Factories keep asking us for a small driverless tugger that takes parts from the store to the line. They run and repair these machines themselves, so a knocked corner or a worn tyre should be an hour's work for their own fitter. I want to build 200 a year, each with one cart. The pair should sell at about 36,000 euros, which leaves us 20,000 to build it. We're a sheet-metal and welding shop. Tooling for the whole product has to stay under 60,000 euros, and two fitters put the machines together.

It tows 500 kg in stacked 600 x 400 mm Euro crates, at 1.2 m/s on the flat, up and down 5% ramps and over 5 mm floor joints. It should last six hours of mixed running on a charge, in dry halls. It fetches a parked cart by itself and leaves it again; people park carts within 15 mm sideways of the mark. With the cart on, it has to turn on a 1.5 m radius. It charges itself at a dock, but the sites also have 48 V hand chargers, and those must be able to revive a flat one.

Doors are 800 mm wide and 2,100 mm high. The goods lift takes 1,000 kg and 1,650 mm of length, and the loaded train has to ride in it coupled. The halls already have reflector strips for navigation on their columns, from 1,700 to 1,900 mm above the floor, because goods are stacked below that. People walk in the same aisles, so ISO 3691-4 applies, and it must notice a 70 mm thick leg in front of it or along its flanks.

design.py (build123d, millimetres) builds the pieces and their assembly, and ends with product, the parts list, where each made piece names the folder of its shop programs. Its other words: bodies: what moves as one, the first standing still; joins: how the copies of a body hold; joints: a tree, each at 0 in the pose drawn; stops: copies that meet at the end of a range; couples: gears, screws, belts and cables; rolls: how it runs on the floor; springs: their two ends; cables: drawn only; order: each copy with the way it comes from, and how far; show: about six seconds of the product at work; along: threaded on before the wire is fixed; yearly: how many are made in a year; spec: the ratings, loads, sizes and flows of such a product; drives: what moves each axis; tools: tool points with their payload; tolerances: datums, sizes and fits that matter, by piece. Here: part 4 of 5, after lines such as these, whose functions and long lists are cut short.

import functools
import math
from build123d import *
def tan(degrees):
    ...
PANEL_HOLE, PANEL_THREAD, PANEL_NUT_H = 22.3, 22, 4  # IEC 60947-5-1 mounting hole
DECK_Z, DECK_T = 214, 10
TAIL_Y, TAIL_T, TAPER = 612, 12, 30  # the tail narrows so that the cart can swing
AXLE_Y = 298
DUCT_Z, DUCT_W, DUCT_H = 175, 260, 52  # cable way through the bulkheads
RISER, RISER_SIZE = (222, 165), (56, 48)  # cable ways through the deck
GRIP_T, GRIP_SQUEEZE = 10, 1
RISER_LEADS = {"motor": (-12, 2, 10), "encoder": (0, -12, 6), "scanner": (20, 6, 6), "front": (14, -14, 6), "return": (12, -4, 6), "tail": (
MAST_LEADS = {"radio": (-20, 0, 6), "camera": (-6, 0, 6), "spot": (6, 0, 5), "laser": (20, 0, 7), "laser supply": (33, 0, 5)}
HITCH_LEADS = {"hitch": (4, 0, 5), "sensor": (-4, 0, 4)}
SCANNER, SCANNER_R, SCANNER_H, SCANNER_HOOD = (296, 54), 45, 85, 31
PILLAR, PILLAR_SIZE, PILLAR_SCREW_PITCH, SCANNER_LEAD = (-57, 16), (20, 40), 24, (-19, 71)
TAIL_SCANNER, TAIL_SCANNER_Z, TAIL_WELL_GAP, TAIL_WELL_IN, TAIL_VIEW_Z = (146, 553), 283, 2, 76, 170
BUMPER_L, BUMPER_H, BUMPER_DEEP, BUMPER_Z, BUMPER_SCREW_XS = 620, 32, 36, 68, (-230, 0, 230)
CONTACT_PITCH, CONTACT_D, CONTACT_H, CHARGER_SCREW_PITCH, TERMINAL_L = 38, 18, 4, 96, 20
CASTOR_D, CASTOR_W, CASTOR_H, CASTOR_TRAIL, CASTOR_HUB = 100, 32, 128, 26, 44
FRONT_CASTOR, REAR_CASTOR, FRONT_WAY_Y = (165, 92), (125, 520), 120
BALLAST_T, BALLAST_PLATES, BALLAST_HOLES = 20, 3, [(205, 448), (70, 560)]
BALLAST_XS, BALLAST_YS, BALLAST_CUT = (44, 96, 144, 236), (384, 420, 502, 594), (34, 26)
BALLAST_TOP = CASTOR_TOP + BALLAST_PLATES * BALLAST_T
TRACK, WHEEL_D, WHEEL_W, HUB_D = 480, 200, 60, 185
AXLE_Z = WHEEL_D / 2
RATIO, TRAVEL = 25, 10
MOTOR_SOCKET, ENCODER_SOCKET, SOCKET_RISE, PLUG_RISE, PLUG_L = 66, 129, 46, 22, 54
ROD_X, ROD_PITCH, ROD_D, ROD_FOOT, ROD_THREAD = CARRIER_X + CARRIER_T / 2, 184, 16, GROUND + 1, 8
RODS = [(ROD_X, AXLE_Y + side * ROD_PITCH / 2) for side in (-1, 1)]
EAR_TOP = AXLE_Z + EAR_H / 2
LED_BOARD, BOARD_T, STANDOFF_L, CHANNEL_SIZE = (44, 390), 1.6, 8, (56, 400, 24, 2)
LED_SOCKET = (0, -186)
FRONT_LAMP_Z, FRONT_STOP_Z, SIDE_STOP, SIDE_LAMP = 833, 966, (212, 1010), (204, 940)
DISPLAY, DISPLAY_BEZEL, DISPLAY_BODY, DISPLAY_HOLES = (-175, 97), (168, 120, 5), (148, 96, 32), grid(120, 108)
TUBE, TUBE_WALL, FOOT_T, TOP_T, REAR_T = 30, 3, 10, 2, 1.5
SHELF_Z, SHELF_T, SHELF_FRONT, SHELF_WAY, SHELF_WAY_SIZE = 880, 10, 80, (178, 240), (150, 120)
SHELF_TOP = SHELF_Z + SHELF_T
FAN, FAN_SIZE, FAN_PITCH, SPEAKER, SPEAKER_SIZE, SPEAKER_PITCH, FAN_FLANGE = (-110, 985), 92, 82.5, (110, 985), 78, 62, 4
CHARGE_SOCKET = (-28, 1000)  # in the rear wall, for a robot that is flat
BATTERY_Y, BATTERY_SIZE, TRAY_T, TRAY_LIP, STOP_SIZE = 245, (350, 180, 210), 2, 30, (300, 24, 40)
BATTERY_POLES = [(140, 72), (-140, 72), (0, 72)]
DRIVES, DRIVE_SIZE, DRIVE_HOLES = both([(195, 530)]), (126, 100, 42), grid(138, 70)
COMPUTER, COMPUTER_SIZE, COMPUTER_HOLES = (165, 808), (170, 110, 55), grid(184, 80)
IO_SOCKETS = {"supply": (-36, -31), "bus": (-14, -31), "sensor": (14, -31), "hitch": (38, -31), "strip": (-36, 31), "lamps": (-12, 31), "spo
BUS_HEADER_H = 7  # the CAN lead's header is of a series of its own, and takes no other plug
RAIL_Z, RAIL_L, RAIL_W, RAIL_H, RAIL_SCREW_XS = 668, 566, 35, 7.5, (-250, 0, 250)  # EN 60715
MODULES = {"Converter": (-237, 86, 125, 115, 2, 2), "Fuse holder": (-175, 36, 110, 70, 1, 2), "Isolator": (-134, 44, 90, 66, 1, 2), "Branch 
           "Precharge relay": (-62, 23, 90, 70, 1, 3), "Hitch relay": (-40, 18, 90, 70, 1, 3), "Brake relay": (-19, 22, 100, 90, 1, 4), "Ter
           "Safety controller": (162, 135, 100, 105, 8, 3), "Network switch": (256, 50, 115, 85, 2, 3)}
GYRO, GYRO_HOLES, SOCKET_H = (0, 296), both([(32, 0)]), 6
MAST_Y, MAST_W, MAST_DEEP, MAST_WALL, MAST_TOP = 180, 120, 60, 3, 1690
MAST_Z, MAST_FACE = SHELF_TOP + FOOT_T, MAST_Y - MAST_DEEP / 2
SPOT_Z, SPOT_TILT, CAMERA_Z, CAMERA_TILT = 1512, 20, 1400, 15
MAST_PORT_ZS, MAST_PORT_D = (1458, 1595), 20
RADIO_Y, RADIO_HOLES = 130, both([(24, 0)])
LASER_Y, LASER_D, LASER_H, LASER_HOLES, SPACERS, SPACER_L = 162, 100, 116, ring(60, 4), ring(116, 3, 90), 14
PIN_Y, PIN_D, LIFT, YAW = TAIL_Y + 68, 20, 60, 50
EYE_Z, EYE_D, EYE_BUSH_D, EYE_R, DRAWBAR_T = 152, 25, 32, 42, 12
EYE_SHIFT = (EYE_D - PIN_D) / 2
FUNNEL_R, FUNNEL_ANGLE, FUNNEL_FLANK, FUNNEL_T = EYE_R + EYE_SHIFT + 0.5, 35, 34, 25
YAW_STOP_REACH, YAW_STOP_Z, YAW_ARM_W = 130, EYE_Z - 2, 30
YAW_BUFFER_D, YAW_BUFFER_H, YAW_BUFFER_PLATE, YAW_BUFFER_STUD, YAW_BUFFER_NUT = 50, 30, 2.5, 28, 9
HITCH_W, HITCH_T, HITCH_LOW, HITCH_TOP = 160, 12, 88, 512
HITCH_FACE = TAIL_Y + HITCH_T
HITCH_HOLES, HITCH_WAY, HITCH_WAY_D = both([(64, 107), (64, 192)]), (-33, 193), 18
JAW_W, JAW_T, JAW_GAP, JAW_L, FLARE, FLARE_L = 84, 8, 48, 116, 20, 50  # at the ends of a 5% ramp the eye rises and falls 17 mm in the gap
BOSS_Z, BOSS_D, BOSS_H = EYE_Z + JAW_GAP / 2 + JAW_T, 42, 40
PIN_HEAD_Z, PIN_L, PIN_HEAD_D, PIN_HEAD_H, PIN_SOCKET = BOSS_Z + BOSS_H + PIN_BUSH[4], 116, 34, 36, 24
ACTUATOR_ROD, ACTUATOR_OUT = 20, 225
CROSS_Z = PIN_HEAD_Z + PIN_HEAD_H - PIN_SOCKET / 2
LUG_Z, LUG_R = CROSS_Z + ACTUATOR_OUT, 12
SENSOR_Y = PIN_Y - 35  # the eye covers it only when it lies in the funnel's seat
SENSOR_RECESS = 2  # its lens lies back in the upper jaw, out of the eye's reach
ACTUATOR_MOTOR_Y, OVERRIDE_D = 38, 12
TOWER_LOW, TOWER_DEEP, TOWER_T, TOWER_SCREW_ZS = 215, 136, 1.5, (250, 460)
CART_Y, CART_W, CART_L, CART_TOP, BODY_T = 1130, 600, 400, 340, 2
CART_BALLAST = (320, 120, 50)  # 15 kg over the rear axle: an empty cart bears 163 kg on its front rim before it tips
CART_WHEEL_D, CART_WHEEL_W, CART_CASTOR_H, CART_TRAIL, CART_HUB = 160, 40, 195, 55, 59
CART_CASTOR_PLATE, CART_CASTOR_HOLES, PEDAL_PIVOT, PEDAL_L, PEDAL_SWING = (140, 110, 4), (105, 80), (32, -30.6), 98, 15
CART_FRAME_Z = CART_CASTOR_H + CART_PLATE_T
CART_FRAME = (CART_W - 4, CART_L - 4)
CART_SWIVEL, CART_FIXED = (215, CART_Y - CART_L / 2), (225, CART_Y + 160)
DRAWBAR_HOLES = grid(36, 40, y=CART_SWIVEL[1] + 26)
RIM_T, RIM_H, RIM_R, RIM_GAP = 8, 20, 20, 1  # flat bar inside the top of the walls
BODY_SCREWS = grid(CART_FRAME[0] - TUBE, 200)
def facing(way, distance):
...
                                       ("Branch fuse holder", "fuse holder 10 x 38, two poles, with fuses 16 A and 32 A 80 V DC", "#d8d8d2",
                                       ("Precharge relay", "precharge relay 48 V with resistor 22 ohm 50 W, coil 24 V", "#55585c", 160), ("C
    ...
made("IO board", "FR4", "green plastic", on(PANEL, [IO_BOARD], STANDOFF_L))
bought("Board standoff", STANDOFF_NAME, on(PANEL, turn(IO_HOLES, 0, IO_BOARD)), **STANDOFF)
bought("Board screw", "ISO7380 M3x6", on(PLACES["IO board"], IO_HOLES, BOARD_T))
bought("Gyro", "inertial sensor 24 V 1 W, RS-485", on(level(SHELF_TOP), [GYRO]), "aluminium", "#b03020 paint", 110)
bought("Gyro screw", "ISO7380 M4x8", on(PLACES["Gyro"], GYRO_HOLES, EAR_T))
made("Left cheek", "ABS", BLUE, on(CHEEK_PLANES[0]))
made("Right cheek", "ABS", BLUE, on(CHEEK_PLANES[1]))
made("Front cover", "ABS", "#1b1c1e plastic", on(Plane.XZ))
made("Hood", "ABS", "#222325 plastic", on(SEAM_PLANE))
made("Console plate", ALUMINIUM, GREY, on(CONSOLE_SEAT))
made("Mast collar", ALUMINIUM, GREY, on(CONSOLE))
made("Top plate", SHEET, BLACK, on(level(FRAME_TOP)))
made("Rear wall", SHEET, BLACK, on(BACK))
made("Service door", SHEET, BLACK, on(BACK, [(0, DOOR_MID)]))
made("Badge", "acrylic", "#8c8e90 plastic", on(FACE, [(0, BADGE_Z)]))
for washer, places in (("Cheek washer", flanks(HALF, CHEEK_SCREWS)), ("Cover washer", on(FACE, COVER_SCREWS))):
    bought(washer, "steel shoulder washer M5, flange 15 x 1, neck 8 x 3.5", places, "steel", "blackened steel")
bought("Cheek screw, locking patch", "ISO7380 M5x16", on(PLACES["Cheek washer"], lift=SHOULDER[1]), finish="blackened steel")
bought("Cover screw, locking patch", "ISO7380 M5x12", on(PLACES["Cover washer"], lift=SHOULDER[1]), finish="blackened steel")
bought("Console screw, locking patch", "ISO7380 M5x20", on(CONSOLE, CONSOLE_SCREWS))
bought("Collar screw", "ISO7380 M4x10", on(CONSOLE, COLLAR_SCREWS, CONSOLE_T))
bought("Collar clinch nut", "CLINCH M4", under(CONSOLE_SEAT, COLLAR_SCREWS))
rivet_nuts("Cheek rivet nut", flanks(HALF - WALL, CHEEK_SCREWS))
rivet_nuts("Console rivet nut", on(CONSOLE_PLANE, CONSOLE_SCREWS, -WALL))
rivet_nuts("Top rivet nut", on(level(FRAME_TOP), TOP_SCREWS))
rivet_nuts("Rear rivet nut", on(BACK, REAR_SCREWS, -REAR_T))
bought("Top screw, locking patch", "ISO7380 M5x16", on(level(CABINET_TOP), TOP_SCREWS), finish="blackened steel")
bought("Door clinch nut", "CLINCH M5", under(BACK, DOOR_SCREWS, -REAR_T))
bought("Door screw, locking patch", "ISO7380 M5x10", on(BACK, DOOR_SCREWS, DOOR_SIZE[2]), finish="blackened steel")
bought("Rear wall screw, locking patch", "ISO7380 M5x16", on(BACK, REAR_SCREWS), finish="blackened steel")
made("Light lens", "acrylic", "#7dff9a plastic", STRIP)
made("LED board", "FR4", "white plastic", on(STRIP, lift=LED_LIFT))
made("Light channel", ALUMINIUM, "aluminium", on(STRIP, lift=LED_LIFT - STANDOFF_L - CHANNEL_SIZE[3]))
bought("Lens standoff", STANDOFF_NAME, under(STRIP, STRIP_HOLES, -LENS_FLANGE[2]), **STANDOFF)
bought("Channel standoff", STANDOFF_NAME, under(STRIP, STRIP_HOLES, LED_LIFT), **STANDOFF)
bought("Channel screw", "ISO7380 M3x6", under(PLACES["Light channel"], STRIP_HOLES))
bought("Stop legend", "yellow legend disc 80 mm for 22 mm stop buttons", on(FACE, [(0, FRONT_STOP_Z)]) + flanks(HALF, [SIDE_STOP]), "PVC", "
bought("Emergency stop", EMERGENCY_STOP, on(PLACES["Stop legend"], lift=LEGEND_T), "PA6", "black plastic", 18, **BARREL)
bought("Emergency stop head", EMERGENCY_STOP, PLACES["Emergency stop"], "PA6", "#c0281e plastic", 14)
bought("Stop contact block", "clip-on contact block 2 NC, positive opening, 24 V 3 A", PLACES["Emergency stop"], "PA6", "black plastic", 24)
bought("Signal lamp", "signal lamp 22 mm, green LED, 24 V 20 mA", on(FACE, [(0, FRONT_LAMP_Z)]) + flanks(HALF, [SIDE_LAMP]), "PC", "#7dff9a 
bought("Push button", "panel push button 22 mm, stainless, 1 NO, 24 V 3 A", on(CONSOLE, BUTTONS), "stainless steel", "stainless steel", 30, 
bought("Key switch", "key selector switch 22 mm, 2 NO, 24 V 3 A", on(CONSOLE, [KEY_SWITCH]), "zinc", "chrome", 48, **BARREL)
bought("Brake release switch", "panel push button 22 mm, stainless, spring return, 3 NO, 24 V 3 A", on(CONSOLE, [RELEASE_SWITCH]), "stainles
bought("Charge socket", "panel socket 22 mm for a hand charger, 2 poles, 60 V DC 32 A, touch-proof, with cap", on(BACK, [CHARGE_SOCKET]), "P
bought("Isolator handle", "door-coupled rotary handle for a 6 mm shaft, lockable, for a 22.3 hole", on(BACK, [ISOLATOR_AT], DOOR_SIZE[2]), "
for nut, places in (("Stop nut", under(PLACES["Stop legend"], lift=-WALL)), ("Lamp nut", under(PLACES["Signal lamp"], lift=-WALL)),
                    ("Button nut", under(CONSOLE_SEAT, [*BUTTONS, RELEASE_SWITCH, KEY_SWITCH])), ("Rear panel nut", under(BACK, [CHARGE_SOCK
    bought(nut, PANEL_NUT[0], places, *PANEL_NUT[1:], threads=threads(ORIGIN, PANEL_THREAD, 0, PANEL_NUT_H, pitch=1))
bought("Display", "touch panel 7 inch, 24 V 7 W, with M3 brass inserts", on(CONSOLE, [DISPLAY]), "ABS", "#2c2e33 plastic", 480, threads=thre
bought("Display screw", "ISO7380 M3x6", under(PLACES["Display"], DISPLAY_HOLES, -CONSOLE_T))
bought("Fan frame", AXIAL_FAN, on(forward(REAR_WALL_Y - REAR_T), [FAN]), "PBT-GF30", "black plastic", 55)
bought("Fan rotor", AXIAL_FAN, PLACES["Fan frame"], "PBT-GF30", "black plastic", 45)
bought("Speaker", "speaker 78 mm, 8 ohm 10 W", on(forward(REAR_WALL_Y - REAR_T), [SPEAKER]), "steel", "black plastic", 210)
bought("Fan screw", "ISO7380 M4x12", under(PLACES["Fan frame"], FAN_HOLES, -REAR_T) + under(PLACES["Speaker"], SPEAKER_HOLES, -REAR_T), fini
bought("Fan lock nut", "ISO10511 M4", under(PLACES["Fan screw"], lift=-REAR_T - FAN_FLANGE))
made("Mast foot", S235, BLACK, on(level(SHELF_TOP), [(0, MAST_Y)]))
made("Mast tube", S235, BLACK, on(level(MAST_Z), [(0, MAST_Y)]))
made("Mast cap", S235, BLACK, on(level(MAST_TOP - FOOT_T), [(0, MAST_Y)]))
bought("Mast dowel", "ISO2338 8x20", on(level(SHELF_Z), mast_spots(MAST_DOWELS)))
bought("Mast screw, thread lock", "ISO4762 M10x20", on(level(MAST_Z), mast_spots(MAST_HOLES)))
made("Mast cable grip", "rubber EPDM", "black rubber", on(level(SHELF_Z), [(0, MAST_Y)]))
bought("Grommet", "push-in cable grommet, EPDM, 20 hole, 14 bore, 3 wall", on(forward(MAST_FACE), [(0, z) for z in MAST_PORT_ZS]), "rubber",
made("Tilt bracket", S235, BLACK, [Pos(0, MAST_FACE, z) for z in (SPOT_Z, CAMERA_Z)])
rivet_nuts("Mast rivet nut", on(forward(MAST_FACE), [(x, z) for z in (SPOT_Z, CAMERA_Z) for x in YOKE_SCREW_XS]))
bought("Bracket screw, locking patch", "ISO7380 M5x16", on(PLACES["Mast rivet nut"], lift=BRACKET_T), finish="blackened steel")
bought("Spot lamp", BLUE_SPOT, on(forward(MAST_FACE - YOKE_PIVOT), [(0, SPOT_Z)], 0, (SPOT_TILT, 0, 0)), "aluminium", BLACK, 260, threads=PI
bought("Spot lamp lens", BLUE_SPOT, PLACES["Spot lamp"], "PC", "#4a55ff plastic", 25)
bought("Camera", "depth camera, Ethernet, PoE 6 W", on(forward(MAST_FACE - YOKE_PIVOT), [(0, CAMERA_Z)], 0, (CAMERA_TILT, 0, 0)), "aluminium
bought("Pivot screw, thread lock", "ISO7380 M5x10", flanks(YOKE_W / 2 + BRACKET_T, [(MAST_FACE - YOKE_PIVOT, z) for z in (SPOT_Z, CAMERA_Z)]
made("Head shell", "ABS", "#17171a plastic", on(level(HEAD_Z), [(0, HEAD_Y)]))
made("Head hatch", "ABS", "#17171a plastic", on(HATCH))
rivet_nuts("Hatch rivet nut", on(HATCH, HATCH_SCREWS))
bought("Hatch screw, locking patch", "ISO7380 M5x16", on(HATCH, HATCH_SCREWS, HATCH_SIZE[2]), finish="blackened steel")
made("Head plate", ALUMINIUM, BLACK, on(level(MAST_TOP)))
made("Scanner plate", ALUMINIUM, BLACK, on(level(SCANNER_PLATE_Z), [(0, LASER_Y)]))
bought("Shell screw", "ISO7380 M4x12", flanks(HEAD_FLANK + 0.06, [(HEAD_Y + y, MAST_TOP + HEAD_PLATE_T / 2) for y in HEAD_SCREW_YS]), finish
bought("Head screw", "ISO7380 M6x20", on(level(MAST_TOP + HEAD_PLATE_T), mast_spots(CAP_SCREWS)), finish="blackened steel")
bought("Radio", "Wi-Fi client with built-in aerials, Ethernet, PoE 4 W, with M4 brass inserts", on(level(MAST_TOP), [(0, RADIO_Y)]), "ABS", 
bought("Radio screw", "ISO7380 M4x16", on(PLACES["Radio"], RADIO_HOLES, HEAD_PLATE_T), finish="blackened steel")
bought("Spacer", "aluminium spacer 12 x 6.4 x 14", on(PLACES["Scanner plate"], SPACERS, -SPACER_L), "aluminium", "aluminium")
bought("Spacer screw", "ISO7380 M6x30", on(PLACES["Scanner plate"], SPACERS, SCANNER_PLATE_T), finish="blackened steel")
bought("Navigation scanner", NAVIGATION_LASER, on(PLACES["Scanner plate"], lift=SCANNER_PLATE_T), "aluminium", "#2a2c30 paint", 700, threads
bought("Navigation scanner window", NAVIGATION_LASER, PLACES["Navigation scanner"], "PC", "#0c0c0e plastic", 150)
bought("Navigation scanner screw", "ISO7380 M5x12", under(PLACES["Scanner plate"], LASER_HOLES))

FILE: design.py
# Hitch
ACTUATOR, LUG_X = "linear actuator 24 V 1.5 A, 60 mm stroke, 200 N, 20 mm/s, self-locking lead screw, hand override, end switches and potentiometer", ACTUATOR_ROD / 2 + 0.7
CROSSINGS = [(PIN_HEAD_D / 2, CROSS_Z), (LUG_X + JAW_T, LUG_Z)]
made("Hitch plate", S235, BLACK, on(rearward(TAIL_Y)))
made("Upper jaw", S235, BLACK, on(level(EYE_Z + JAW_GAP / 2), [(0, HITCH_FACE)]))
made("Lower jaw", S235, BLACK, under(level(EYE_Z - JAW_GAP / 2), [(0, HITCH_FACE)]))
made("Eye stop", S235, BLACK, on(level(EYE_Z - FUNNEL_T / 2), [(0, HITCH_FACE)]))
made("Pin boss", S235, BLACK, on(level(BOSS_Z), [(0, PIN_Y)]))
made("Actuator lug", S235, BLACK, on([facing("+x", x) for x in (LUG_X, -LUG_X - JAW_T)], [(HITCH_FACE, LUG_Z)]))
made("Hitch pin", "alloy steel 42CrMo4", "ground steel", on(level(PIN_HEAD_Z), [(0, PIN_Y)]))
made("Hitch cable grip", "rubber EPDM", "black rubber", on(forward(TAIL_Y + GRIP_T), [HITCH_WAY]))
made("Hitch cover", SHEET, BLACK, on(forward(TAIL_Y + TOWER_DEEP), [(0, TOWER_MID)]))
YAW_BUFFER = "rubber buffer mount 50 x 30 M10, stud 28 mm and tapped hole"
bought("Yaw buffer base, thread lock", YAW_BUFFER, yaw_seats(PIN_Y, YAW_STOP_Z), ZINC, ZINC, 55, threads=threads(ORIGIN, 10, 0, -YAW_BUFFER_STUD, male=True))
bought("Yaw buffer rubber", YAW_BUFFER, PLACES["Yaw buffer base, thread lock"], "rubber NR", "black rubber", 55)
bought("Yaw buffer face", YAW_BUFFER, PLACES["Yaw buffer base, thread lock"], ZINC, ZINC, 42)
bought("Pin bush", "flanged sintered bush 20 x 26 x 25, flange 32 x 3", on(level(BOSS_Z + BOSS_H), [(0, PIN_Y)]), "sintered bronze", "bronze", 42)
bought("Actuator housing", ACTUATOR, on(level(LUG_Z), [(0, PIN_Y)]), "aluminium", "aluminium", 760)
bought("Actuator rod", ACTUATOR, on(level(CROSS_Z), [(0, PIN_Y)]), "stainless steel", "stainless steel", 140)
bought("Cross bolt", "ISO4762 M6x45", [place for x, z in CROSSINGS for place in on(facing("+x", x), [(PIN_Y, z)])])
bought("Cross bolt nut", "ISO7040 M6", [place for x, z in CROSSINGS for place in on(facing("-x", x), [(-PIN_Y, z)])])
bought("Drawbar sensor", "photoelectric sensor M12 x 1, 24 V PNP, background suppression set to 40 mm, with socket", on(level(EYE_Z + JAW_GAP / 2 + SENSOR_RECESS), [(0, SENSOR_Y)]), "brass", "nickel", 25, threads=threads(ORIGIN, 12, 0, 40, male=True, pitch=1))
bought("Sensor lock nut", "thin lock nut M12 x 1, 17 across flats", on(PLACES["Drawbar sensor"], lift=JAW_T - SENSOR_RECESS), "brass", "nickel", threads=threads(ORIGIN, 12, 0, PANEL_NUT_H, pitch=1))
bought("Hitch screw, thread lock", "ISO4762 M12x25", on(rearward(HITCH_FACE), HITCH_HOLES))
bought("Hitch cover screw", "ISO7380 M5x10", flanks(HITCH_W / 2 + TOWER_T, [(TAIL_Y + HITCH_T / 2, z) for z in TOWER_SCREW_ZS]), finish="blackened steel")

# Cart
CART_TUBE_Z, CART_PAINT = CART_FRAME_Z + TUBE / 2, "#4a4a48 paint"
made("Cart cross tube", S235, CART_PAINT, [Plane((-CART_FRAME[0] / 2, CART_Y + side * (CART_FRAME[1] - TUBE) / 2, CART_TUBE_Z), (0, side, 0), (1, 0, 0)).location for side in (-1, 1)])
made("Cart side tube", S235, CART_PAINT, [Plane((side * (CART_FRAME[0] - TUBE) / 2, CART_Y + side * CART_FRAME[1] / 2, CART_TUBE_Z), (side, 0, 0), (0, -side, 0)).location for side in (1, -1)])
made("Cart middle tube", S235, CART_PAINT, on(facing("+x", -CART_SPAN / 2), [(CART_Y, CART_TUBE_Z)]))
made("Cart front plate", S235, CART_PAINT, on(level(CART_CASTOR_H), [(0, CART_SWIVEL[1])]))
made("Cart rear plate", S235, CART_PAINT, on(level(CART_CASTOR_H), [(0, CART_FIXED[1])]))
made("Cart ballast", S235, CART_PAINT, on(level(CART_CASTOR_H - CART_BALLAST[2]), [(0, CART_FIXED[1])]))
made("Drawbar", S235, CART_PAINT, on(level(EYE_Z - DRAWBAR_T / 2), [(0, PIN_Y)]))
bought("Eye bush", "tension bush DIN 1498, 25 x 32 x 12, hardened spring steel", on(PLACES["Drawbar"], [(0, EYE_SHIFT)]), "spring steel", "blackened steel")
bought("Drawbar screw, thread lock", "ISO4762 M10x20", under(level(CART_CASTOR_H - DRAWBAR_T), DRAWBAR_HOLES))
made("Cart body", SHEET, CART_PAINT, on(level(CART_FRAME_Z + TUBE), [(0, CART_Y)]))
made("Cart rim", S235, CART_PAINT, [Location((0, CART_Y, CART_TOP - RIM_H / 2), angle) for angle in (0, 180)])
rivet_nuts("Cart rivet nut", on(PLACES["Cart body"], BODY_SCREWS))
bought("Cart body screw, thread lock", "ISO7380 M5x16", on(PLACES["Cart body"], BODY_SCREWS, BODY_T))
bought("Crate", "Euro container 600 x 400 x 120", on(level(CART_TOP), [(0, CART_Y)]), "PP", "#101012 plastic", prop=True)


def copies(name, shape):
    return [place * shape for place in PLACES[name]]


def screws(name):
    return copies(name, make_screw(PIECES[name]["bought"]))


# ---- Bodies, joins and order of assembly


def every(*names):
    return [f"{name}-{k + 1}" for name in names for k in range(len(PLACES[name]))]


def share(part, parts, *names):
    """Of each piece, the copies that belong to one of several like units."""
    return [copy for name in names for size in [len(PLACES[name]) // parts] for copy in every(name)[part * size:(part + 1) * size]]


def some(name, *numbers):
    return [f"{name}-{number}" for number in numbers]


def place_of(copy):
    name, number = copy.rsplit("-", 1)
    return PLACES[name][int(number) - 1]


def axis_of(copy, way=(0, 0, 1)):
    place = place_of(copy)
    return [round(value, 5) + 0.0 for value in (place * Pos(*way)).position - place.position]


def joined(how, host, guests):
    return [[guest, host, how] for guest in guests]


def paired(how, guests, hosts):
    """Joins the guests to the hosts, the same number to each."""
    return [[guest, hosts[k * len(hosts) // len(guests)], how] for k, guest in enumerate(guests)]


def nearest(how, guests, hosts):
    """Joins each guest to the host that stands nearest to it across the floor."""
    def apart(guest, host):
        way = place_of(guest).position - place_of(host).position
        return math.hypot(way.X, way.Y)

    return [[guest, min(hosts, key=functools.partial(apart, guest)), how] for guest in guests]


def put(copies, way, travel, **more):
    return [{"put": copies, "from": list(way), "travel": travel, **more}]


def lead(copies, *moves):
    return [{"put": copies, "path": [list(move) for move in moves]}]


def fit(copies, travel=30, way=(0, 0, 1)):
    """Each copy goes in along its own axis; those that point the same way go in one step."""
    ways = {}
    for copy in copies:
        ways.setdefault(tuple(axis_of(copy, way)), []).append(copy)
    return [step for axis, alike in ways.items() for step in put(alike, axis, travel)]


def group(name, first, *steps):
    return [{"group": name, "steps": [{"put": first}, *[step for part in steps for step in part]]}]


def mount(name, first, *steps, way, travel, **more):
    """Builds a group on the bench and puts it in."""
    return group(name, first, *steps) + put([f"@{name}"], way, travel, **more)


ABOVE, BELOW, AHEAD, BEHIND, LEFT, RIGHT = (0, 0, 1), (0, 0, -1), (0, -1, 0), (0, 1, 0), (1, 0, 0), (-1, 0, 0)
BACKWARD = (0, 0, -1)
CASTOR_NAMES = [f"{place} {side} castor" for place in ("front", "rear", "cart front", "cart rear") for side in SIDES]
CASTOR_FORKS, CASTOR_WHEELS = every("Swivel fork", "Cart swivel fork"), every("Castor wheel", "Cart castor wheel", "Fixed castor wheel")
PIN_PARTS = ["Hitch pin-1", "Actuator rod-1", "Cross bolt-1", "Cross bolt nut-1"]

BODIES = {"chassis": ["Base plate-1"], "hitch pin": PIN_PARTS,
          "cart": every("Cart cross tube", "Cart side tube", "Cart middle tube", "Cart rivet nut", "Cart front plate", "Cart rear plate", "Cart ballast", "Drawbar", "Eye bush", "Drawbar screw, thread lock",
                        "Cart body", "Cart rim", "Cart body screw, thread lock", "Cart castor screw, thread lock", "Cart swivel plate", "Fixed fork", "Crate")}
JOINTS = [{"name": "hitch lift", "type": "slide", "on": "chassis", "moves": "hitch pin", "at": [0, PIN_Y, LUG_Z], "axis": ABOVE, "range": [0, LIFT]},
          {"name": "cart yaw", "type": "hinge", "on": "chassis", "moves": "cart", "at": [0, PIN_Y, EYE_Z], "axis": ABOVE, "range": [-YAW, YAW], "slack": True}]
# The actuator's end switches stop the pin just short of both stops
STOPS = [{"joint": "hitch lift", "at": 0, "between": ["Hitch pin-1", "Pin bush-1"]}, {"joint": "hitch lift", "at": LIFT, "between": ["Hitch pin-1", "Actuator housing-1"]},
         *[{"joint": "cart yaw", "at": -side * YAW, "between": ["Drawbar-1", face]} for side, face in zip(SIDES.values(), every("Yaw buffer face"))]]
DRIVES_RATED = [{"joint": "hitch lift", "by": ["Actuator housing-1", "Actuator rod-1"], "rated": 200, "peak": 250, "speed": 20, "brake": True}]
COUPLES, SPRINGS = [], []
for k, (side, sign) in enumerate(SIDES.items()):
    carrier, wheel, rotor, axle = f"{side} carrier", f"{side} wheel", f"{side} rotor", [sign * TRACK / 2, AXLE_Y, AXLE_Z]
    BODIES[carrier] = share(k, 2, "Wheel carrier", "Stop sleeve", "Guide bush", "Spindle", "Spindle screw, thread lock", "Bearing inner ring", "Inner spacer", "Circlip", "Gearbox case", "Gearbox screw, thread lock",
                            "Servo housing", "Servo stator", "Servo brake", "Servo encoder", "Servo plug", "Motor screw, thread lock")
    BODIES[wheel] = share(k, 2, "Wheel hub", "Tyre", "Bearing outer ring", "Outer spacer", "Drive cap", "Cap screw, thread lock", "Cap set screw, thread lock", "Gearbox output")
    BODIES[rotor] = share(k, 2, "Servo rotor", "Gearbox input", "Input set screw, thread lock")
    JOINTS += [{"name": f"{side} suspension", "type": "slide", "on": "chassis", "moves": carrier, "at": [sign * ROD_X, AXLE_Y, AXLE_Z], "axis": ABOVE, "range": [-TRAVEL, TRAVEL]},
               *[{"name": body, "type": "hinge", "on": carrier, "moves": body, "at": axle, "axis": LEFT} for body in (wheel, rotor)]]
    STOPS += [{"joint": f"{side} suspension", "at": -TRAVEL, "between": [f"Guide bush-{4 * k + 3}", f"Buffer ring-{2 * k + 1}"]},
              {"joint": f"{side} suspension", "at": TRAVEL, "between": [f"Guide bush-{4 * k + 1}", f"Buffer ring-{2 * k + 5}"]}]
    COUPLES += [{"follows": rotor, "drive": wheel, "ratio": RATIO, "between": share(k, 2, "Gearbox input", "Gearbox output"), "unit": True}]
    SPRINGS += [{"copy": spring, "from": [carrier, [sign * x, y, EAR_TOP]], "to": ["chassis", [sign * x, y, DECK_Z]]} for spring, (x, y) in zip(share(k, 2, "Suspension spring"), RODS)]
    # 2.39 N m through 25:1 at 90%; the drive limits the peak to the gearbox's 110 N m; 690 degrees a second make 1.2 m/s
    DRIVES_RATED += [{"joint": wheel, "by": share(k, 2, "Servo stator", "Servo rotor"), "rated": 54, "peak": 110, "speed": 690, "brake": True}]
for k, (castor, tyre, axle) in enumerate(zip(CASTOR_NAMES, CASTOR_WHEELS, CASTOR_AXLES)):
    host, top, radius = ("cart", CART_CASTOR_H, CART_WHEEL_D / 2) if "cart" in castor else ("chassis", CASTOR_H, CASTOR_D / 2)
    if k < len(SWIVELS):
        BODIES[f"{castor} fork"] = [CASTOR_FORKS[k]]
        JOINTS += [{"name": f"{castor} swivel", "type": "hinge", "on": host, "moves": f"{castor} fork", "at": [*SWIVELS[k], top - 8], "axis": ABOVE}]
        host = f"{castor} fork"
    BODIES[castor] = [tyre]
    JOINTS += [{"name": castor, "type": "hinge", "on": host, "moves": castor, "at": [*axle, radius], "axis": LEFT}]
for castor, fork, tyre, pedal in zip(CASTOR_NAMES[6:], every("Fixed fork"), CASTOR_WHEELS[6:], every("Brake pedal")):
    BODIES[f"{castor} pedal"] = [pedal]
    JOINTS += [{"name": f"{castor} brake", "type": "hinge", "on": "cart", "moves": f"{castor} pedal", "at": list(place_of(pedal).position), "axis": RIGHT, "range": [0, PEDAL_SWING], "holds_by": [pedal, fork]}]
    STOPS += [{"joint": f"{castor} brake", "at": PEDAL_SWING, "between": [pedal, tyre]}]

POST_COPIES = every("Front post", "Middle post", "Rear post")
JOINS = [
    *joined("weld", "Base plate-1", every("Front beam", "Bulkhead", "Tail plate", "Chassis post")),
    *joined("weld", "Front castor plate-1", ["Front beam-1", "Bulkhead-1"]), *joined("weld", "Rear castor plate-1", ["Tail plate-1", "Bulkhead-2", "Tail post-1"]),
    *paired("weld", every("Left guard", "Right guard"), every("Left guard foot", "Right guard foot")),
    *[[copy, f"Frame foot-{k % 2 + 1}", "weld"] for k, copy in enumerate(POST_COPIES)], *joined("weld", "Mast shelf-1", POST_COPIES),
    *joined("weld", "Middle rail-1", every("Middle post")), *joined("weld", "Rear rail-1", every("Rear post")), *paired("weld", every("Console bracket"), every("Front post")),
    *joined("weld", "Mast tube-1", ["Mast foot-1", "Mast cap-1"]), *joined("press", "Mast shelf-1", every("Mast dowel")), *paired("press", every("Tube plug"), every("Front post")),
    *joined("weld", "Hitch plate-1", every("Upper jaw", "Lower jaw", "Eye stop", "Actuator lug")), ["Pin boss-1", "Upper jaw-1", "weld"], ["Pin bush-1", "Pin boss-1", "press"],
    *[join for cross in every("Cart cross tube") for join in joined("weld", cross, every("Cart side tube"))], ["Eye bush-1", "Drawbar-1", "press"], *joined("weld", "Cart body-1", every("Cart rim")),
    *joined("weld", "Cart middle tube-1", every("Cart side tube")), ["Cart ballast-1", "Cart rear plate-1", "weld"],
    *[join for k, plate in enumerate(every("Cart front plate", "Cart rear plate")) for join in joined("weld", plate, [*every("Cart side tube"), f"Cart cross tube-{k + 1}"])],
    *paired("press", every("Stop sleeve"), every("Wheel carrier")), *nearest("press", every("Guide bush"), every("Stop sleeve")), *paired("overmould", every("Tyre"), every("Wheel hub")),
    *paired("press", every("Bearing outer ring"), every("Wheel hub")), *paired("snap", every("Circlip"), every("Spindle")),
    *nearest("press", every("Buffer ring"), every("Guide rod")),
    ["Bumper edge-1", "Bumper rail-1", "snap"], *joined("snap", "Mast tube-1", every("Grommet")),

    # The modules and the stop buttons' contact blocks hold on by their own spring clips
    *joined("clamp", "Mounting rail-1", every(*MODULES)), *paired("clamp", every("Stop contact block"), every("Emergency stop")),
    *joined("press", "Deck-1", every("Deck cable grip")), ["Mast cable grip-1", "Mast shelf-1", "press"], ["Hitch cable grip-1", "Hitch plate-1", "press"],
    # Clinch nuts are pressed in until the sheet flows into their groove; rivet nuts are crimped by their setting tool
    *joined("press", "Rear wall-1", every("Door clinch nut")), *joined("press", "Electrical plate-1", every("Device clinch nut", "Board clinch nut")), *joined("press", "Console plate-1", every("Collar clinch nut")),
    *paired("press", every("Bracket clinch nut"), every("Cover bracket") + 2 * every("Stop bracket")),
    *nearest("crimp", every("Cheek rivet nut", "Plate rivet nut", "Rear rivet nut"), POST_COPIES), *nearest("crimp", every("Console rivet nut"), every("Console bracket")),
    *paired("crimp", every("Top rivet nut"), every("Middle rail", "Rear rail")), *joined("crimp", "Mast tube-1", every("Mast rivet nut")), *paired("crimp", every("Cart rivet nut"), every("Cart side tube")),
    *joined("crimp", "Head shell-1", every("Hatch rivet nut")),
    *joined("glue", "Front cover-1", ["Light lens-1", "Badge-1"]), ["Crate-1", "Cart body-1", "rests"],
]


def drive_unit(k, side):
    out, of = (SIDES[side], 0, 0), functools.partial(share, k, 2)
    inward, bearings = (-out[0], 0, 0), list(zip(of("Bearing inner ring"), of("Bearing outer ring")))
    return mount(f"{side} drive unit", of("Wheel carrier"), fit(of("Stop sleeve"), 70), fit(of("Guide bush")), put(of("Spindle"), out, 20), fit(of("Spindle screw, thread lock"), 60),
                 mount(f"{side} gear motor", of("Gearbox case", "Gearbox output", "Gearbox input"), put(of("Servo housing", "Servo stator", "Servo rotor", "Servo brake", "Servo encoder", "Servo plug"), inward, 50),
                       fit(of("Motor screw, thread lock"), 160), fit(of("Input set screw, thread lock"), 40), way=inward, travel=150), fit(of("Gearbox screw, thread lock"), 45),
                 mount(f"{side} drive wheel", of("Wheel hub"), [{"put": of("Tyre"), "in_place": "poured"}], put(list(bearings[0]), out, 70), put(of("Outer spacer", "Inner spacer"), out, 60), put(list(bearings[1]), out, 40), way=out, travel=100),
                 put(of("Circlip"), out, 50), put(of("Drive cap"), out, 50), fit(of("Cap screw, thread lock")), fit(of("Cap set screw, thread lock"), 80), way=ABOVE, travel=250)


def front_corner(k, side):
    of = functools.partial(share, k, 2)
    return mount(f"{side} corner", [f"{side.title()} guard foot-1"], put([f"{side.title()} guard-1"], (SIDES[side], 0, 0), 60), put(of("Roof pillar"), ABOVE, 100),
                 put(share(k, 4, "Safety scanner", "Safety scanner window"), ABOVE, 130), fit(of("Floor screw, thread lock")), put(of("Guard roof"), ABOVE, 30), fit(of("Roof screw")), way=(SIDES[side], 0, 0), travel=150)


def tail_corner(k, side):
    return mount(f"{side} tail scanner", share(k, 2, "Scanner hanger"), put(share(k + 2, 4, "Safety scanner", "Safety scanner window"), BELOW, 80), fit(share(k, 2, "Tail scanner screw, thread lock")), way=ABOVE, travel=80)


def castors(count, *names):
    return [step for k in range(count) for step in put(share(k, count, *names), BELOW, 200)]


def panel_devices(n):
    """The stop button and the lamp of one cover."""
    stop, out = f"Emergency stop-{n}", axis_of(f"Stop legend-{n}")
    return (fit([f"Stop legend-{n}", f"Signal lamp-{n}"], 50) + put([stop, f"Emergency stop head-{n}"], out, 30) + fit([f"Stop nut-{n}", f"Lamp nut-{n}"], 50)
            + fit([f"Stop contact block-{n}"], 20, BACKWARD))


ORDER = [
    {"put": ["Base plate-1"]},
    *put(every("Front beam", "Bulkhead", "Tail plate", "Chassis post"), ABOVE, 200), *put(every("Front castor plate", "Rear castor plate"), ABOVE, 120), *put(every("Tail post"), ABOVE, 120),
    *castors(4, "Swivel plate", "Swivel fork", "Castor wheel"), *fit(some("Castor screw, thread lock", *range(1, 9), 10, 12, 14, 16), 140),
    *lead(some("Castor screw, thread lock", 9, 11, 13, 15), (0, 0, -20), (0, 12, 0), (0, 0, -120)), *[step for k in range(BALLAST_PLATES) for step in put(share(k, BALLAST_PLATES, "Ballast plate"), ABOVE, 100)],
    *fit(every("Ballast washer")), *fit(every("Ballast screw, thread lock"), 90),
    # The rods go in while the bay is open and the carriers are unloaded; the lower rings hold them at their height
    *put(some("Buffer ring", 1, 2, 3, 4), ABOVE, 200), *[step for k, side in enumerate(SIDES) for step in drive_unit(k, side)], *put(every("Guide rod"), ABOVE, 200),
    *put(some("Buffer ring", 5, 6, 7, 8), ABOVE, 20), *put(every("Suspension spring"), ABOVE, 120),
    # With the chassis on stands and the wheels hanging, the deck floats 13 mm over its posts; its screws reach 30, and draw it down
    *put(["Deck-1"], ABOVE, 40), *fit(every("Deck screw, thread lock"), 50), *fit(every("Rod washer")), *fit(every("Rod screw, thread lock")), *put(every("Deck cable grip"), ABOVE, 20),
    *[step for k, side in enumerate(SIDES) for step in tail_corner(k, side)], *fit(every("Hanger screw, thread lock"), 80),
    *put(["Recess skirt-1"], ABOVE, 100), *fit(every("Recess screw"), 80), *put(every("Corner filler"), ABOVE, 20), *fit(every("Filler screw, thread lock")),
    *put(["Left side skirt-1"], LEFT, 60), *put(["Right side skirt-1"], RIGHT, 60), *fit(every("Skirt screw, locking patch", "Skirt end screw, locking patch")),
    *fit(["Bumper rail-1"]), *fit(every("Bumper screw")), *fit(["Bumper edge-1"]),
    *mount("charging block", ["Contact block-1"], fit(every("Charging contact")), fit(every("Contact nut, thread lock")), fit(every("Ring terminal")), fit(every("Contact screw, thread lock")), way=AHEAD, travel=50), *fit(every("Contact block screw")),
    *mount("hitch", ["Hitch plate-1"], put(["Eye stop-1"], BEHIND, 30), put(every("Upper jaw", "Lower jaw", "Actuator lug"), BEHIND, 80), put(["Pin boss-1"], ABOVE, 20), fit(["Pin bush-1"], 40), fit(["Hitch pin-1"], 130),
           fit(["Drawbar sensor-1"], 40), fit(["Sensor lock nut-1"], 50), put(["Hitch cable grip-1"], AHEAD, 20),
           *[put(share(k, 2, "Yaw buffer base, thread lock", "Yaw buffer rubber", "Yaw buffer face"), axis_of(face), 30) for k, face in enumerate(every("Yaw buffer face"))],
           put(["Actuator housing-1", "Actuator rod-1"], BEHIND, 80), fit(every("Cross bolt"), 60), fit(every("Cross bolt nut")), way=BEHIND, travel=40),
    *fit(every("Hitch screw, thread lock"), 170), *put(["Hitch cover-1"], BEHIND, 150), *fit(every("Hitch cover screw")),
    *put(["Battery tray-1"], ABOVE, 40), *put(["Battery stop-1"], ABOVE, 50), *fit(some("Battery stop screw", 1, 2), 60), *put(["Battery hoop-1"], ABOVE, 60), *fit(every("Hoop screw"), 240),
    *mount("cabinet frame", ["Mast shelf-1"], put(some("Front post", 1) + some("Middle post", 1), LEFT, 30), put(some("Front post", 2) + some("Middle post", 2), RIGHT, 30), put(every("Rear post"), BEHIND, 30),
           put(every("Frame foot"), BELOW, 30), put(every("Middle rail", "Rear rail"), ABOVE, 50), fit(every("Console bracket"), 100), fit(every("Tube plug"), 16), put(every("Mast dowel", "Mast cable grip"), ABOVE, 30),
           fit(every("Cheek rivet nut", "Plate rivet nut", "Rear rivet nut", "Top rivet nut", "Console rivet nut"), 20), way=ABOVE, travel=260),
    *[step for k, sign in enumerate(SIDES.values()) for step in lead(share(k, 2, "Frame screw, thread lock"), (0, 0, 60), (-40 * sign, 0, 0), (0, -350, 0))],
    *mount("electrics", ["Electrical plate-1"], fit(every("Device clinch nut", "Board clinch nut")), fit(every("Servo drive", "Contactor", "Computer", "Mounting rail", "Board standoff")), fit(every("Device screw, thread lock", "Rail screw"), 80),
           *[put([f"{module}-1"], RIGHT, 600) for module in MODULES], fit(["IO board-1"]), fit(every("Board screw")), way=AHEAD, travel=250),
    *fit(every("Plate screw, locking patch")),
    *group("mast", ["Mast tube-1"], put(["Mast foot-1"], BELOW, 20), put(["Mast cap-1"], ABOVE, 20), fit(every("Mast rivet nut"))), *lead(["@mast"], (0, 0, 12), (0, -260, 0)), *fit(every("Mast screw, thread lock"), 40),
    *put(["Gyro-1"], BEHIND, 120), *lead(every("Gyro screw"), (0, 0, 40), (0, 120, 0)),
    *[step for bracket, nuts in zip(every("Cover bracket", "Stop bracket"), ((1,), (2,), (3, 4))) for step in mount(f"{bracket} with nuts", [bracket], fit(some("Bracket clinch nut", *nuts)), way=AHEAD, travel=80)],
    *fit(every("Cover bracket screw, thread lock"), 120),
    *put(["Hood-1"], ABOVE, 750),
    *mount("console", ["Console plate-1"], fit(every("Collar clinch nut")), fit(every("Display", "Push button", "Brake release switch", "Key switch", "Mast collar"), 50), fit(every("Display screw", "Button nut", "Collar screw"), 50), way=axis_of("Console plate-1"), travel=120),
    *fit(every("Console screw, locking patch")), *put(["Top plate-1"], ABOVE, 80), *fit(every("Top screw, locking patch")),
    *mount("front", ["Front cover-1"], fit(["Badge-1"]), put(["Light lens-1"], BEHIND, 70), fit(every("Lens standoff")), put(["LED board-1"], BEHIND, 60), fit(every("Channel standoff")),
           put(["Light channel-1"], BEHIND, 70), fit(every("Channel screw")), panel_devices(1), way=AHEAD, travel=140),
    *fit(every("Cover washer")), *fit(every("Cover screw, locking patch")),
    *mount("back", ["Rear wall-1"], fit(every("Door clinch nut")), put(every("Fan frame", "Fan rotor"), AHEAD, 50), fit(["Speaker-1"], 50), fit(every("Fan screw")),
           fit(["Charge socket-1"], 50), fit(["Rear panel nut-1"], 50),
           lead(some("Fan lock nut", 1, 2, 5, 6), (0, -8, 0), (30, 0, 0)), lead(some("Fan lock nut", 3, 4, 7, 8), (0, -8, 0), (-30, 0, 0)), way=BEHIND, travel=80), *fit(every("Rear wall screw, locking patch")),
    *mount("left side", ["Left cheek-1"], panel_devices(2), way=LEFT, travel=280), *mount("right side", ["Right cheek-1"], panel_devices(3), way=RIGHT, travel=280), *fit(every("Cheek washer")), *fit(every("Cheek screw, locking patch")),
    *fit(every("Grommet")), *mount("head", ["Head plate-1"], put(["Radio-1"], BELOW, 20), fit(every("Radio screw")), put(["Head shell-1"], BELOW, 80), fit(every("Shell screw")), fit(every("Hatch rivet nut")), way=ABOVE, travel=150),
    *fit(every("Head screw")), *fit(["Head hatch-1"]), *fit(every("Hatch screw, locking patch")),
    *fit(every("Spacer")), *mount("laser", ["Scanner plate-1"], put(every("Navigation scanner", "Navigation scanner window"), ABOVE, 20), fit(every("Navigation scanner screw")), way=ABOVE, travel=30), *fit(every("Spacer screw"), 140),
    *put(every("Tilt bracket"), AHEAD, 60), *fit(every("Bracket screw, locking patch"), 80), *put(every("Spot lamp", "Spot lamp lens"), AHEAD, 90), *put(["Camera-1"], AHEAD, 90), *fit(every("Pivot screw, thread lock")),
    *[step for k, side in enumerate(SIDES) for step in front_corner(k, side)], *fit(every("Guard screw, thread lock")),
    # The pack is lowered in front of the tail scanners, and pushed under its hoop
    *group("pack", ["Battery-1"], fit(["Clamp bar-1"])), *lead(["@pack"], (0, 160, 0), (0, 0, 80), (0, 60, 0)), *put(["Battery stop-2"], BEHIND, 60), *lead(some("Battery stop screw", 3, 4), (0, 0, 90), (0, 150, 0)), *lead(every("Battery clamp screw, thread lock"), (0, 0, 20), (0, 150, 0)),
    *mount("door", ["Service door-1"], fit(["Isolator handle-1"], 50), fit(["Rear panel nut-2"], 50), way=BEHIND, travel=60), *fit(every("Door screw, locking patch")),
    *mount("dolly", ["Cart cross tube-1"], put(every("Cart side tube"), BEHIND, 50), put(["Cart middle tube-1"], ABOVE, 40), put(["Cart cross tube-2"], BEHIND, 50), put(every("Cart front plate", "Cart rear plate"), BELOW, 20),
           put(["Cart ballast-1"], BELOW, 60), put(["Drawbar-1"], BELOW, 20), fit(["Eye bush-1"]), fit(every("Drawbar screw, thread lock")), fit(every("Cart rivet nut")),
           castors(2, "Cart swivel plate", "Cart swivel fork", "Cart castor wheel"), castors(2, "Fixed fork", "Fixed castor wheel", "Brake pedal"), fit(every("Cart castor screw, thread lock"), 200),
           mount("tray", ["Cart body-1"], put(every("Cart rim"), ABOVE, 30), way=ABOVE, travel=30), fit(every("Cart body screw, thread lock"), 200),
           way=BEHIND, travel=180, aside={part: [0, 0, LIFT] for part in PIN_PARTS}),
    *put(["Crate-1"], ABOVE, 40),
]


# ---- Wiring

LANE, BAY_LANE_Z, WAY_Y = 296, DUCT_Z + 3, SHELF_WAY[1] + 42
RED, DARK, ORANGE, SIGNAL, YELLOW, GREEN = (f"{colour} rubber" for colour in ("red", "black", "orange", "grey", "yellow", "green"))


def port(copy, point, way=(0, 0, 1)):
    """Where a lead meets a piece, and the way it leaves."""
    return (place_of(copy) * Pos(*point)).position, Vector(axis_of(copy, way))


def cable(diameter, finish, start, corners, end, end_body="chassis"):
    """A lead from port to port round those corners; a number among them stands for so far out from the nearer port."""
    def point(k, corner):
        at, way = start if k == 0 else end
        return at + way * corner if isinstance(corner, (int, float)) else Vector(*corner)

    line = [start[0], *[point(k, corner) for k, corner in enumerate(corners)], end[0]]
    ways = [(b - a).normalized() for a, b in zip(line, line[1:])]
    through = [(line[0], ways[0])]
    for k in range(1, len(line) - 1):
        room = min((line[k] - line[k - 1]).length / (1 if k == 1 else 2), (line[k + 1] - line[k]).length / (1 if k == len(line) - 2 else 2))
        back = min(room, 4 * diameter * tan(ways[k - 1].get_angle(ways[k]) / 2) + diameter)
        through += [(line[k] - ways[k - 1] * back, ways[k - 1]), (line[k] + ways[k] * back, ways[k])]
    through.append((line[-1], ways[-1]))
    through = [here for here, before in zip(through, [None, *through]) if before is None or (here[0] - before[0]).length > 0.01]
    bodies = ["chassis"] * len(through)
    if end_body != "chassis":  # the last bend hangs free and takes up the travel
        through, bodies = [*through[:-3], through[-1]], [*bodies[:-3], end_body]
    return {"d": diameter, "finish": finish, "through": [[body, [round(v, 2) for v in at], [round(v, 3) for v in way]] for body, (at, way) in zip(bodies, through)]}


def lane(socket, y=LANE):
    return (socket[0].X, y, socket[0].Z)


def patch(diameter, finish, start, end, y):
    """A lead between two sockets of the electrical plate, which runs at that depth behind them."""
    return cable(diameter, finish, start, [lane(start, y), lane(end, y)], end)


def bight(diameter, finish, start, end, y, spread):
    """A thick lead between neighbouring sockets: it swells by so much to each side, to keep its bend wide."""
    swell = math.copysign(spread, start[0].X - end[0].X)
    sides = [(socket[0].X + aside, socket[0].Z) for socket, aside in ((start, swell), (end, -swell))]
    return cable(diameter, finish, start, [diameter, *[(x, y, z) for x, z in sides], diameter], end)


def downward(socket, x, y, depth):
    """From the plate down through the deck's way at x, y."""
    return [lane(socket, depth), (x, depth, 440), (x, y, 330)]


def upward(socket, x):
    """From the plate up through the shelf's way."""
    return [lane(socket), (x, WAY_Y, SHELF_Z - 20), (x, WAY_Y, SHELF_TOP + 40)]


def straight_up(socket, x):
    """From a socket close under the shelf through its way, in one bend."""
    return [lane(socket, WAY_Y), (x, WAY_Y, SHELF_TOP + 40)]


def up_mast(socket, name, x, top):
    foot = MAST_LEADS[name][0]
    return [lane(socket, LANE + 10), (foot, LANE, SHELF_Z - 45), (foot, MAST_Y, SHELF_Z - 45), *[(foot, MAST_Y, MAST_Z + 60)] * (x != foot), (x, MAST_Y, top)]


def in_riser(name, side=1):
    """Where a lead passes the deck."""
    outward, back, _ = RISER_LEADS[name]
    return side * (RISER[0] + outward), RISER[1] + back


def module_port(name, number):
    return port(f"{name}-1", (*module_sockets(name)[number], RAIL_H + MODULES[name][3] + SOCKET_H))


def drive_port(side, name):
    return port(f"Servo drive-{1 if side < 0 else 2}", (*DRIVE_SOCKETS[name], DRIVE_SIZE[2] + SOCKET_H))


def contactor_port(number, name):
    return port(f"Contactor-{number}", (*CONTACTOR_SOCKETS[name], CONTACTOR_H + SOCKET_H))


def computer_port(name):
    return port("Computer-1", (*COMPUTER_SOCKETS[name], COMPUTER_SIZE[2] + SOCKET_H))


def board_port(name):
    return port("IO board-1", (*IO_SOCKETS[name], BOARD_T + (BUS_HEADER_H if name == "bus" else 0.5)))


def rear_port(copy, depth):
    return port(copy, (0, 0, -depth), BACKWARD)


CONVERTER, FUSE, ISOLATOR, BRANCH, PRECHARGE, HITCH_RELAY, BRAKE_RELAY, TERMINAL, SAFETY, NETWORK = ([module_port(name, k) for k in range(len(module_sockets(name)))] for name in MODULES)
PLUS, MINUS, MONITOR = (port("Battery-1", (*pole, BATTERY_SIZE[2] + SOCKET_H)) for pole in BATTERY_POLES)
STOP_PORTS, LAMP_PORTS = [rear_port(copy, 47) for copy in every("Stop contact block")], [rear_port(copy, 40) for copy in every("Signal lamp")]
BUTTON_PORTS = [rear_port(copy, 34) for copy in every("Push button", "Key switch")]
CHARGE_PORTS = [port(copy, (0, 8.5, TERMINAL_L)) for copy in every("Ring terminal")]
RELEASE_PORT, CHARGE_PORT = rear_port("Brake release switch-1", 34), rear_port("Charge socket-1", 34)


def over(pole, socket):
    return (pole[0].X, pole[0].Y, socket[0].Z)


def to_charger(socket, k):
    (x, y), terminal, back = in_riser(("front", "return")[k]), CHARGE_PORTS[k][0], 44 + 4 * k
    return cable(6, (RED, DARK)[k], socket, [*downward(socket, x, y, LANE + 20), (x, y, BAY_LANE_Z - 10), (8 - 8 * k, FRONT_WAY_Y + 4, BAY_LANE_Z - 10),
                                             (8 - 8 * k, FRONT_WAY_Y + 4, terminal.Z - 8), (40, back, terminal.Z - 7 * k), (terminal.X, back, terminal.Z - 7 * k)], CHARGE_PORTS[k])


def to_tail(socket, name, side, across):
    """From the plate down through the deck, and rearward through both bulkheads."""
    (x, y), z = in_riser(name, side), HITCH_WAY[1]
    return [*downward(socket, x, y, LANE + 10), (x, y, z), (side * ROD_X, RISER[1] + 5, z), (across, RISER[1] + 5, z)]


def to_hitch(socket, name, *corners):
    across = HITCH_WAY[0] + HITCH_LEADS[name][0]
    return [*to_tail(socket, name, 1, across), (across, HITCH_FACE + 18, HITCH_WAY[1]), *corners]


def scanner_port(number):
    return port(f"Safety scanner-{number}", (-SCANNER_R, SCANNER_LEAD[0] * (-1 if number in (2, 3) else 1), SCANNER_LEAD[1]), (-1, 0, 0))


def side_cables(k, side):
    carrier, leads = f"{list(SIDES)[k]} carrier", []
    for name, plug, finish in zip(("motor", "encoder"), share(k, 2, "Servo plug"), (ORANGE, GREEN)):
        (x, y), diameter = in_riser(name, side), RISER_LEADS[name][2]
        socket, end = drive_port(side, name), port(plug, (0, -PLUG_L, PLUG_RISE), AHEAD)
        leads.append(cable(diameter, finish, socket, [lane(socket, 250), (x, 250, 400), (x, y, 320), (x, y, end[0].Z), (end[0].X, y, end[0].Z)], end, carrier))
    socket, scanner = SAFETY[7 * k], scanner_port(k + 1)
    x, y = in_riser("scanner", side)
    tail_socket, tail, across, over_ballast = SAFETY[12 - 7 * k], scanner_port(k + 3), side * 19, (BALLAST_TOP + DECK_Z) / 2
    return leads + [
        cable(6, YELLOW, tail_socket, [*to_tail(tail_socket, "tail", side, across), (across, BALLAST_YS[1], HITCH_WAY[1]), (across, tail[0].Y, over_ballast), (side * TAIL_WELL_IN, tail[0].Y, over_ballast)], tail),
        patch(4, RED, BRAKE_RELAY[k], drive_port(side, "brake"), 317 + 5 * k),
        cable(6, YELLOW, socket, [*downward(socket, x, y, LANE + 22), (x, y, scanner[0].Z), (side * 232, 125, scanner[0].Z), 30], scanner),
        patch(6.5, RED, contactor_port(2, "out"), drive_port(side, "plus"), 246), patch(6.5, DARK, TERMINAL[1 + 3 * k], drive_port(side, "minus"), 300),
        patch(5, SIGNAL, TERMINAL[10 + 4 * k], drive_port(side, "logic"), 324), patch(5, GREEN, drive_port(side, "speed"), SAFETY[8 + 7 * k], 316),
        patch(5, YELLOW, SAFETY[1 + 5 * k], drive_port(side, "safe"), 312), patch(4, YELLOW, SAFETY[2 + k], contactor_port(k + 1, "coil"), 304),
        cable(5, YELLOW, SAFETY[17 + k], [*upward(SAFETY[17 + k], -130 - 8 * k), (side * 200, WAY_Y - 40, SIDE_STOP[1]), 36], STOP_PORTS[k + 1]),
        cable(4, SIGNAL, board_port("lamps"), [*straight_up(board_port("lamps"), 160 + 6 * k), (side * 215, WAY_Y - 45, SIDE_LAMP[1]), 28], LAMP_PORTS[k + 1])]


# Supply rails
#   48 V, 63 A fuse: battery > fuse > isolator > contactors 1 and 2 in series > both servo drives (20 A rated, 41 A at the peak torque, each);
#     16 mm2 to the contactors, 10 mm2 to each drive, back through the terminal block. The precharge relay bridges contactor 2. The isolator's handle is on the door.
#   48 V, 25 A charge: front contacts > contactor 3 > 32 A branch fuse > isolator > fuse > battery, in 6 mm2; the contacts are dead away from the dock.
#     The socket in the rear wall joins behind contactor 3, so a hand charger revives a flat pack.
#   24 V, 20 A: isolator > 16 A branch fuse > converter > fused terminals > safety controller, computer, Ethernet switch, IO board, navigation scanner, display, gyro,
#     both drives' logic, which stays alive in a stop, and through the brake relay their brakes (0.5 A each). The key switch turns the converter on and off; it turns itself off with a tenth of the charge left.
# Loads and inputs
#   Each motor and its brake: its servo drive, by the orange cable; its encoder: the same drive, by the green one, and from there the safety controller.
#   Safety controller, 26 inputs: three stop buttons, four scanners and the bumper on two channels; key switch, three push buttons, brake release switch
#     and the mirror contacts of three contactors, hitch relay and brake relay on one. The scanners take their 24 V by the same leads, which have 200 mm of slack.
#     The bumper's lead has four cores: each contact strip carries a test pulse of its own to an input of its own. A press joins them and a break cuts one; either is a stop.
#   Its 16 outputs: STO of both drives on two channels, a stop request to each, three contactors, precharge relay, hitch relay, brake relay, and four that choose the scanners' fields.
#   A stop opens the hitch relay at once. The drives brake along a monitored ramp, with 600 N at the floor; at standstill, or if the ramp is missed,
#     STO and the contactors cut them, and the brake relay takes the 24 V off both brakes whatever the drives do (stop category 1). A scanner's stop leaves the contactors closed.
#   Brake release switch, held to run: it starts the converter, signals the drives' release inputs by their logic leads, and asks the safety controller for the brake relay.
#     That closes it only under STO, below 0.3 m/s, and with the stop buttons and the bumper free; letting go applies the brakes.
#   The tail scanners bar a start or a turn while a leg stands by a flank or the hitch, and tell the cart's yaw from its outline; towing, the robot turns on 1.3 m or more.
#   IO board: bridge for the hitch actuator (1.5 A) through the hitch relay, input for the drawbar sensor, switches for light strip, lamps, blue spot and fan.
#   Computer: CAN to IO board, drives and battery; gyro, display and speaker. Switch: computer, safety controller, navigation scanner, and by PoE radio and camera (10 W).
# Leads that end on one socket share a twin terminal or a splice, and the cable ducts of the electrical plate are left out
CABLES = [
    cable(8, RED, PLUS, [over(PLUS, FUSE[0]), lane(FUSE[0], 275)], FUSE[0]), cable(8, DARK, MINUS, [over(MINUS, TERMINAL[2]), lane(TERMINAL[2], LANE + 10)], TERMINAL[2]),
    bight(8, RED, FUSE[1], ISOLATOR[1], 298, 8), patch(8, RED, ISOLATOR[0], contactor_port(1, "in"), 290), patch(8, RED, contactor_port(1, "out"), contactor_port(2, "in"), 242),
    patch(3, RED, contactor_port(2, "in"), PRECHARGE[0], 288), patch(3, RED, PRECHARGE[1], contactor_port(2, "out"), 294), patch(4, SIGNAL, SAFETY[9], PRECHARGE[2], 300),
    to_charger(contactor_port(3, "in"), 0), to_charger(TERMINAL[3], 1), patch(6, RED, contactor_port(3, "out"), BRANCH[1], 318), patch(4, SIGNAL, SAFETY[4], contactor_port(3, "coil"), 296),
    cable(6, RED, BRANCH[1], [*upward(BRANCH[1], 112), (60, WAY_Y, CHARGE_SOCKET[1] - 40), 36], CHARGE_PORT), cable(6, DARK, TERMINAL[3], [*upward(TERMINAL[3], 112), (60, WAY_Y - 8, CHARGE_SOCKET[1] - 40), 44], CHARGE_PORT),
    patch(6.5, RED, ISOLATOR[0], BRANCH[2], 266), patch(6.5, RED, ISOLATOR[0], BRANCH[3], 278), patch(4, RED, BRANCH[0], CONVERTER[0], 300),
    patch(4, DARK, CONVERTER[1], TERMINAL[0], 300), patch(7, SIGNAL, CONVERTER[3], TERMINAL[5], 308),
    *[patch(6, SIGNAL, TERMINAL[6 + k], socket, 304 + 7 * k) for k, socket in enumerate((board_port("supply"), SAFETY[10], computer_port("supply"), NETWORK[0]))],
    patch(6, GREEN, NETWORK[2], computer_port("net"), 280), patch(6, GREEN, NETWORK[1], SAFETY[14], 296),
    patch(5, SIGNAL, computer_port("bus"), board_port("bus"), 240), patch(5, SIGNAL, computer_port("bus"), drive_port(1, "bus"), 340), patch(5, SIGNAL, drive_port(1, "bus"), drive_port(-1, "bus"), 262),
    cable(5, SIGNAL, MONITOR, [over(MONITOR, drive_port(-1, "bus")), lane(drive_port(-1, "bus"), 270)], drive_port(-1, "bus")),
    *[lead for k, side in enumerate(SIDES.values()) for lead in side_cables(k, side)],
    patch(4, RED, TERMINAL[13], BRAKE_RELAY[2], 290), patch(4, YELLOW, SAFETY[22], BRAKE_RELAY[3], 302),
    cable(6, YELLOW, SAFETY[13], [*downward(SAFETY[13], *in_riser("front", -1), LANE + 12), (*in_riser("front", -1), BAY_LANE_Z - 10), (-8, FRONT_WAY_Y - 6, BAY_LANE_Z - 10),
                                  (-8, FRONT_WAY_Y - 6, BUMPER_Z), 60], port("Bumper edge-1", (BUMPER_H, 0, 7.1), BACKWARD)),
    cable(5, YELLOW, SAFETY[19], [*upward(SAFETY[19], -150), (-110, 130, FRONT_STOP_Z), 26], STOP_PORTS[0]),
    *[cable(4, SIGNAL, SAFETY[20 + k // 3], [*upward(SAFETY[20 + k // 3], -170 - 5 * k), (100, WAY_Y - 30, 990 + 5 * k), 40], button) for k, button in enumerate(BUTTON_PORTS)],
    cable(4, SIGNAL, CONVERTER[2], [*upward(CONVERTER[2], 230), 30], BUTTON_PORTS[-1]),
    *[cable(4, SIGNAL, socket, [*upward(socket, x), (100, WAY_Y - 30, 970 + 5 * k), 40], RELEASE_PORT) for k, (socket, x) in enumerate(((SAFETY[16], -112), (TERMINAL[11], -118)))],
    cable(4, SIGNAL, CONVERTER[2], [*upward(CONVERTER[2], 220), 40], RELEASE_PORT),
    cable(6, SIGNAL, computer_port("display"), [*upward(computer_port("display"), -205), 40], rear_port("Display-1", DISPLAY_BODY[2])),
    cable(4, SIGNAL, computer_port("sound"), [*upward(computer_port("sound"), -214), 36], port("Speaker-1", (0, 0, 36))),
    cable(5, SIGNAL, computer_port("gyro"), [*upward(computer_port("gyro"), -120)[:2], (-120, WAY_Y, SHELF_TOP + 62), 32], port("Gyro-1", (0, 0, 24 + SOCKET_H))),
    cable(3, DARK, board_port("fan"), [*straight_up(board_port("fan"), 120), (40, LANE + 40, SHELF_TOP + 25), 26], port("Fan frame-1", (0, -FAN_SIZE / 2, 22), (0, -1, 0))),
    cable(4, SIGNAL, board_port("lamps"), [lane(board_port("lamps"), 220), (0, 200, SHELF_Z - 4.5), (0, 118, SHELF_Z - 4.5), 20], LAMP_PORTS[0]),
    cable(4, SIGNAL, board_port("strip"), [*downward(board_port("strip"), RISER[0] - 26, 220, LANE + 26)[:2], (RISER[0] - 26, 110, 380), 36], port("LED board-1", (*LED_SOCKET, BOARD_T + 2), (0, -1, 0))),
    patch(5, DARK, board_port("hitch"), HITCH_RELAY[2], 270), patch(4, YELLOW, SAFETY[11], HITCH_RELAY[1], 308),
    cable(5, DARK, HITCH_RELAY[0], to_hitch(HITCH_RELAY[0], "hitch", (-34, HITCH_FACE + 18, 262), (-34, PIN_Y + ACTUATOR_MOTOR_Y, 290), 40), port("Actuator housing-1", (0, ACTUATOR_MOTOR_Y, -102), BACKWARD)),
    cable(4, DARK, board_port("sensor"), to_hitch(board_port("sensor"), "sensor", (-40, SENSOR_Y, 272), 44), port("Drawbar sensor-1", (0, 0, 50))),
    cable(5, DARK, board_port("spot"), [*up_mast(board_port("spot"), "spot", 3.3, MAST_PORT_ZS[0]), (3.3, MAST_FACE - 28, MAST_PORT_ZS[0])], (Vector(3.3, MAST_FACE - 28, SPOT_Z - 33), Vector(BELOW))),
    cable(6, GREEN, NETWORK[3], [*up_mast(NETWORK[3], "camera", -3.3, MAST_PORT_ZS[0]), (-3.3, MAST_FACE - 46, MAST_PORT_ZS[0])], (Vector(-3.3, MAST_FACE - 46, CAMERA_Z + 35), Vector(ABOVE))),
    cable(6, GREEN, NETWORK[4], [*up_mast(NETWORK[4], "radio", -20, MAST_PORT_ZS[1] - 120), (0, MAST_Y + 8, MAST_PORT_ZS[1]), (0, RADIO_Y, MAST_PORT_ZS[1])], rear_port("Radio-1", 60)),
    *[cable(MAST_LEADS[name][2], finish, socket, [*up_mast(socket, name, MAST_LEADS[name][0], MAST_TOP - 80), 56], port("Navigation scanner-1", (x, MAST_Y - LASER_Y - 4, 0), BACKWARD))
      for name, finish, socket, x in (("laser", GREEN, NETWORK[5], -3), ("laser supply", SIGNAL, TERMINAL[12], 4))],
    cable(4, SIGNAL, TERMINAL[12], [lane(TERMINAL[12], 330), *upward(TERMINAL[12], -235)[1:], 40], port("Display-1", (-30, 0, -DISPLAY_BODY[2]), BACKWARD)),
    cable(4, SIGNAL, TERMINAL[12], [lane(TERMINAL[12], 330), upward(TERMINAL[12], 140)[1], (140, WAY_Y, SHELF_TOP + 52), 22], port("Gyro-1", (0, 0, 24 + SOCKET_H))),
]


if __name__ == "__main__":
    assembly = Compound(children=[
        *copies("Base plate", make_base_plate()),  # Base plate
        *copies("Front beam", make_front_beam()),  # Front beam
        *copies("Bulkhead", make_bulkhead()),  # Bulkhead
        *copies("Tail plate", make_tail_plate()),  # Tail plate
        *copies("Front castor plate", make_front_castor_plate()),  # Front castor plate
        *copies("Rear castor plate", make_rear_castor_plate()),  # Rear castor plate
        *copies("Ballast plate", make_ballast_plate()),  # Ballast plate
        *copies("Ballast washer", make_washer(10)),  # Ballast washer
        *screws("Ballast screw, thread lock"),  # Ballast screw, thread lock
        *copies("Chassis post", make_chassis_post()),  # Chassis post
        *copies("Tail post", make_tail_post()),  # Tail post
        *copies("Left guard", make_left_guard()),  # Left guard
        *copies("Right guard", make_right_guard()),  # Right guard
        *copies("Left guard foot", make_left_guard_foot()),  # Left guard foot
        *copies("Right guard foot", make_right_guard_foot()),  # Right guard foot
        *screws("Guard screw, thread lock"),  # Guard screw, thread lock
        *copies("Roof pillar", make_roof_pillar()),  # Roof pillar
        *copies("Guard roof", make_guard_roof()),  # Guard roof
        *copies("Deck", make_deck()),  # Deck
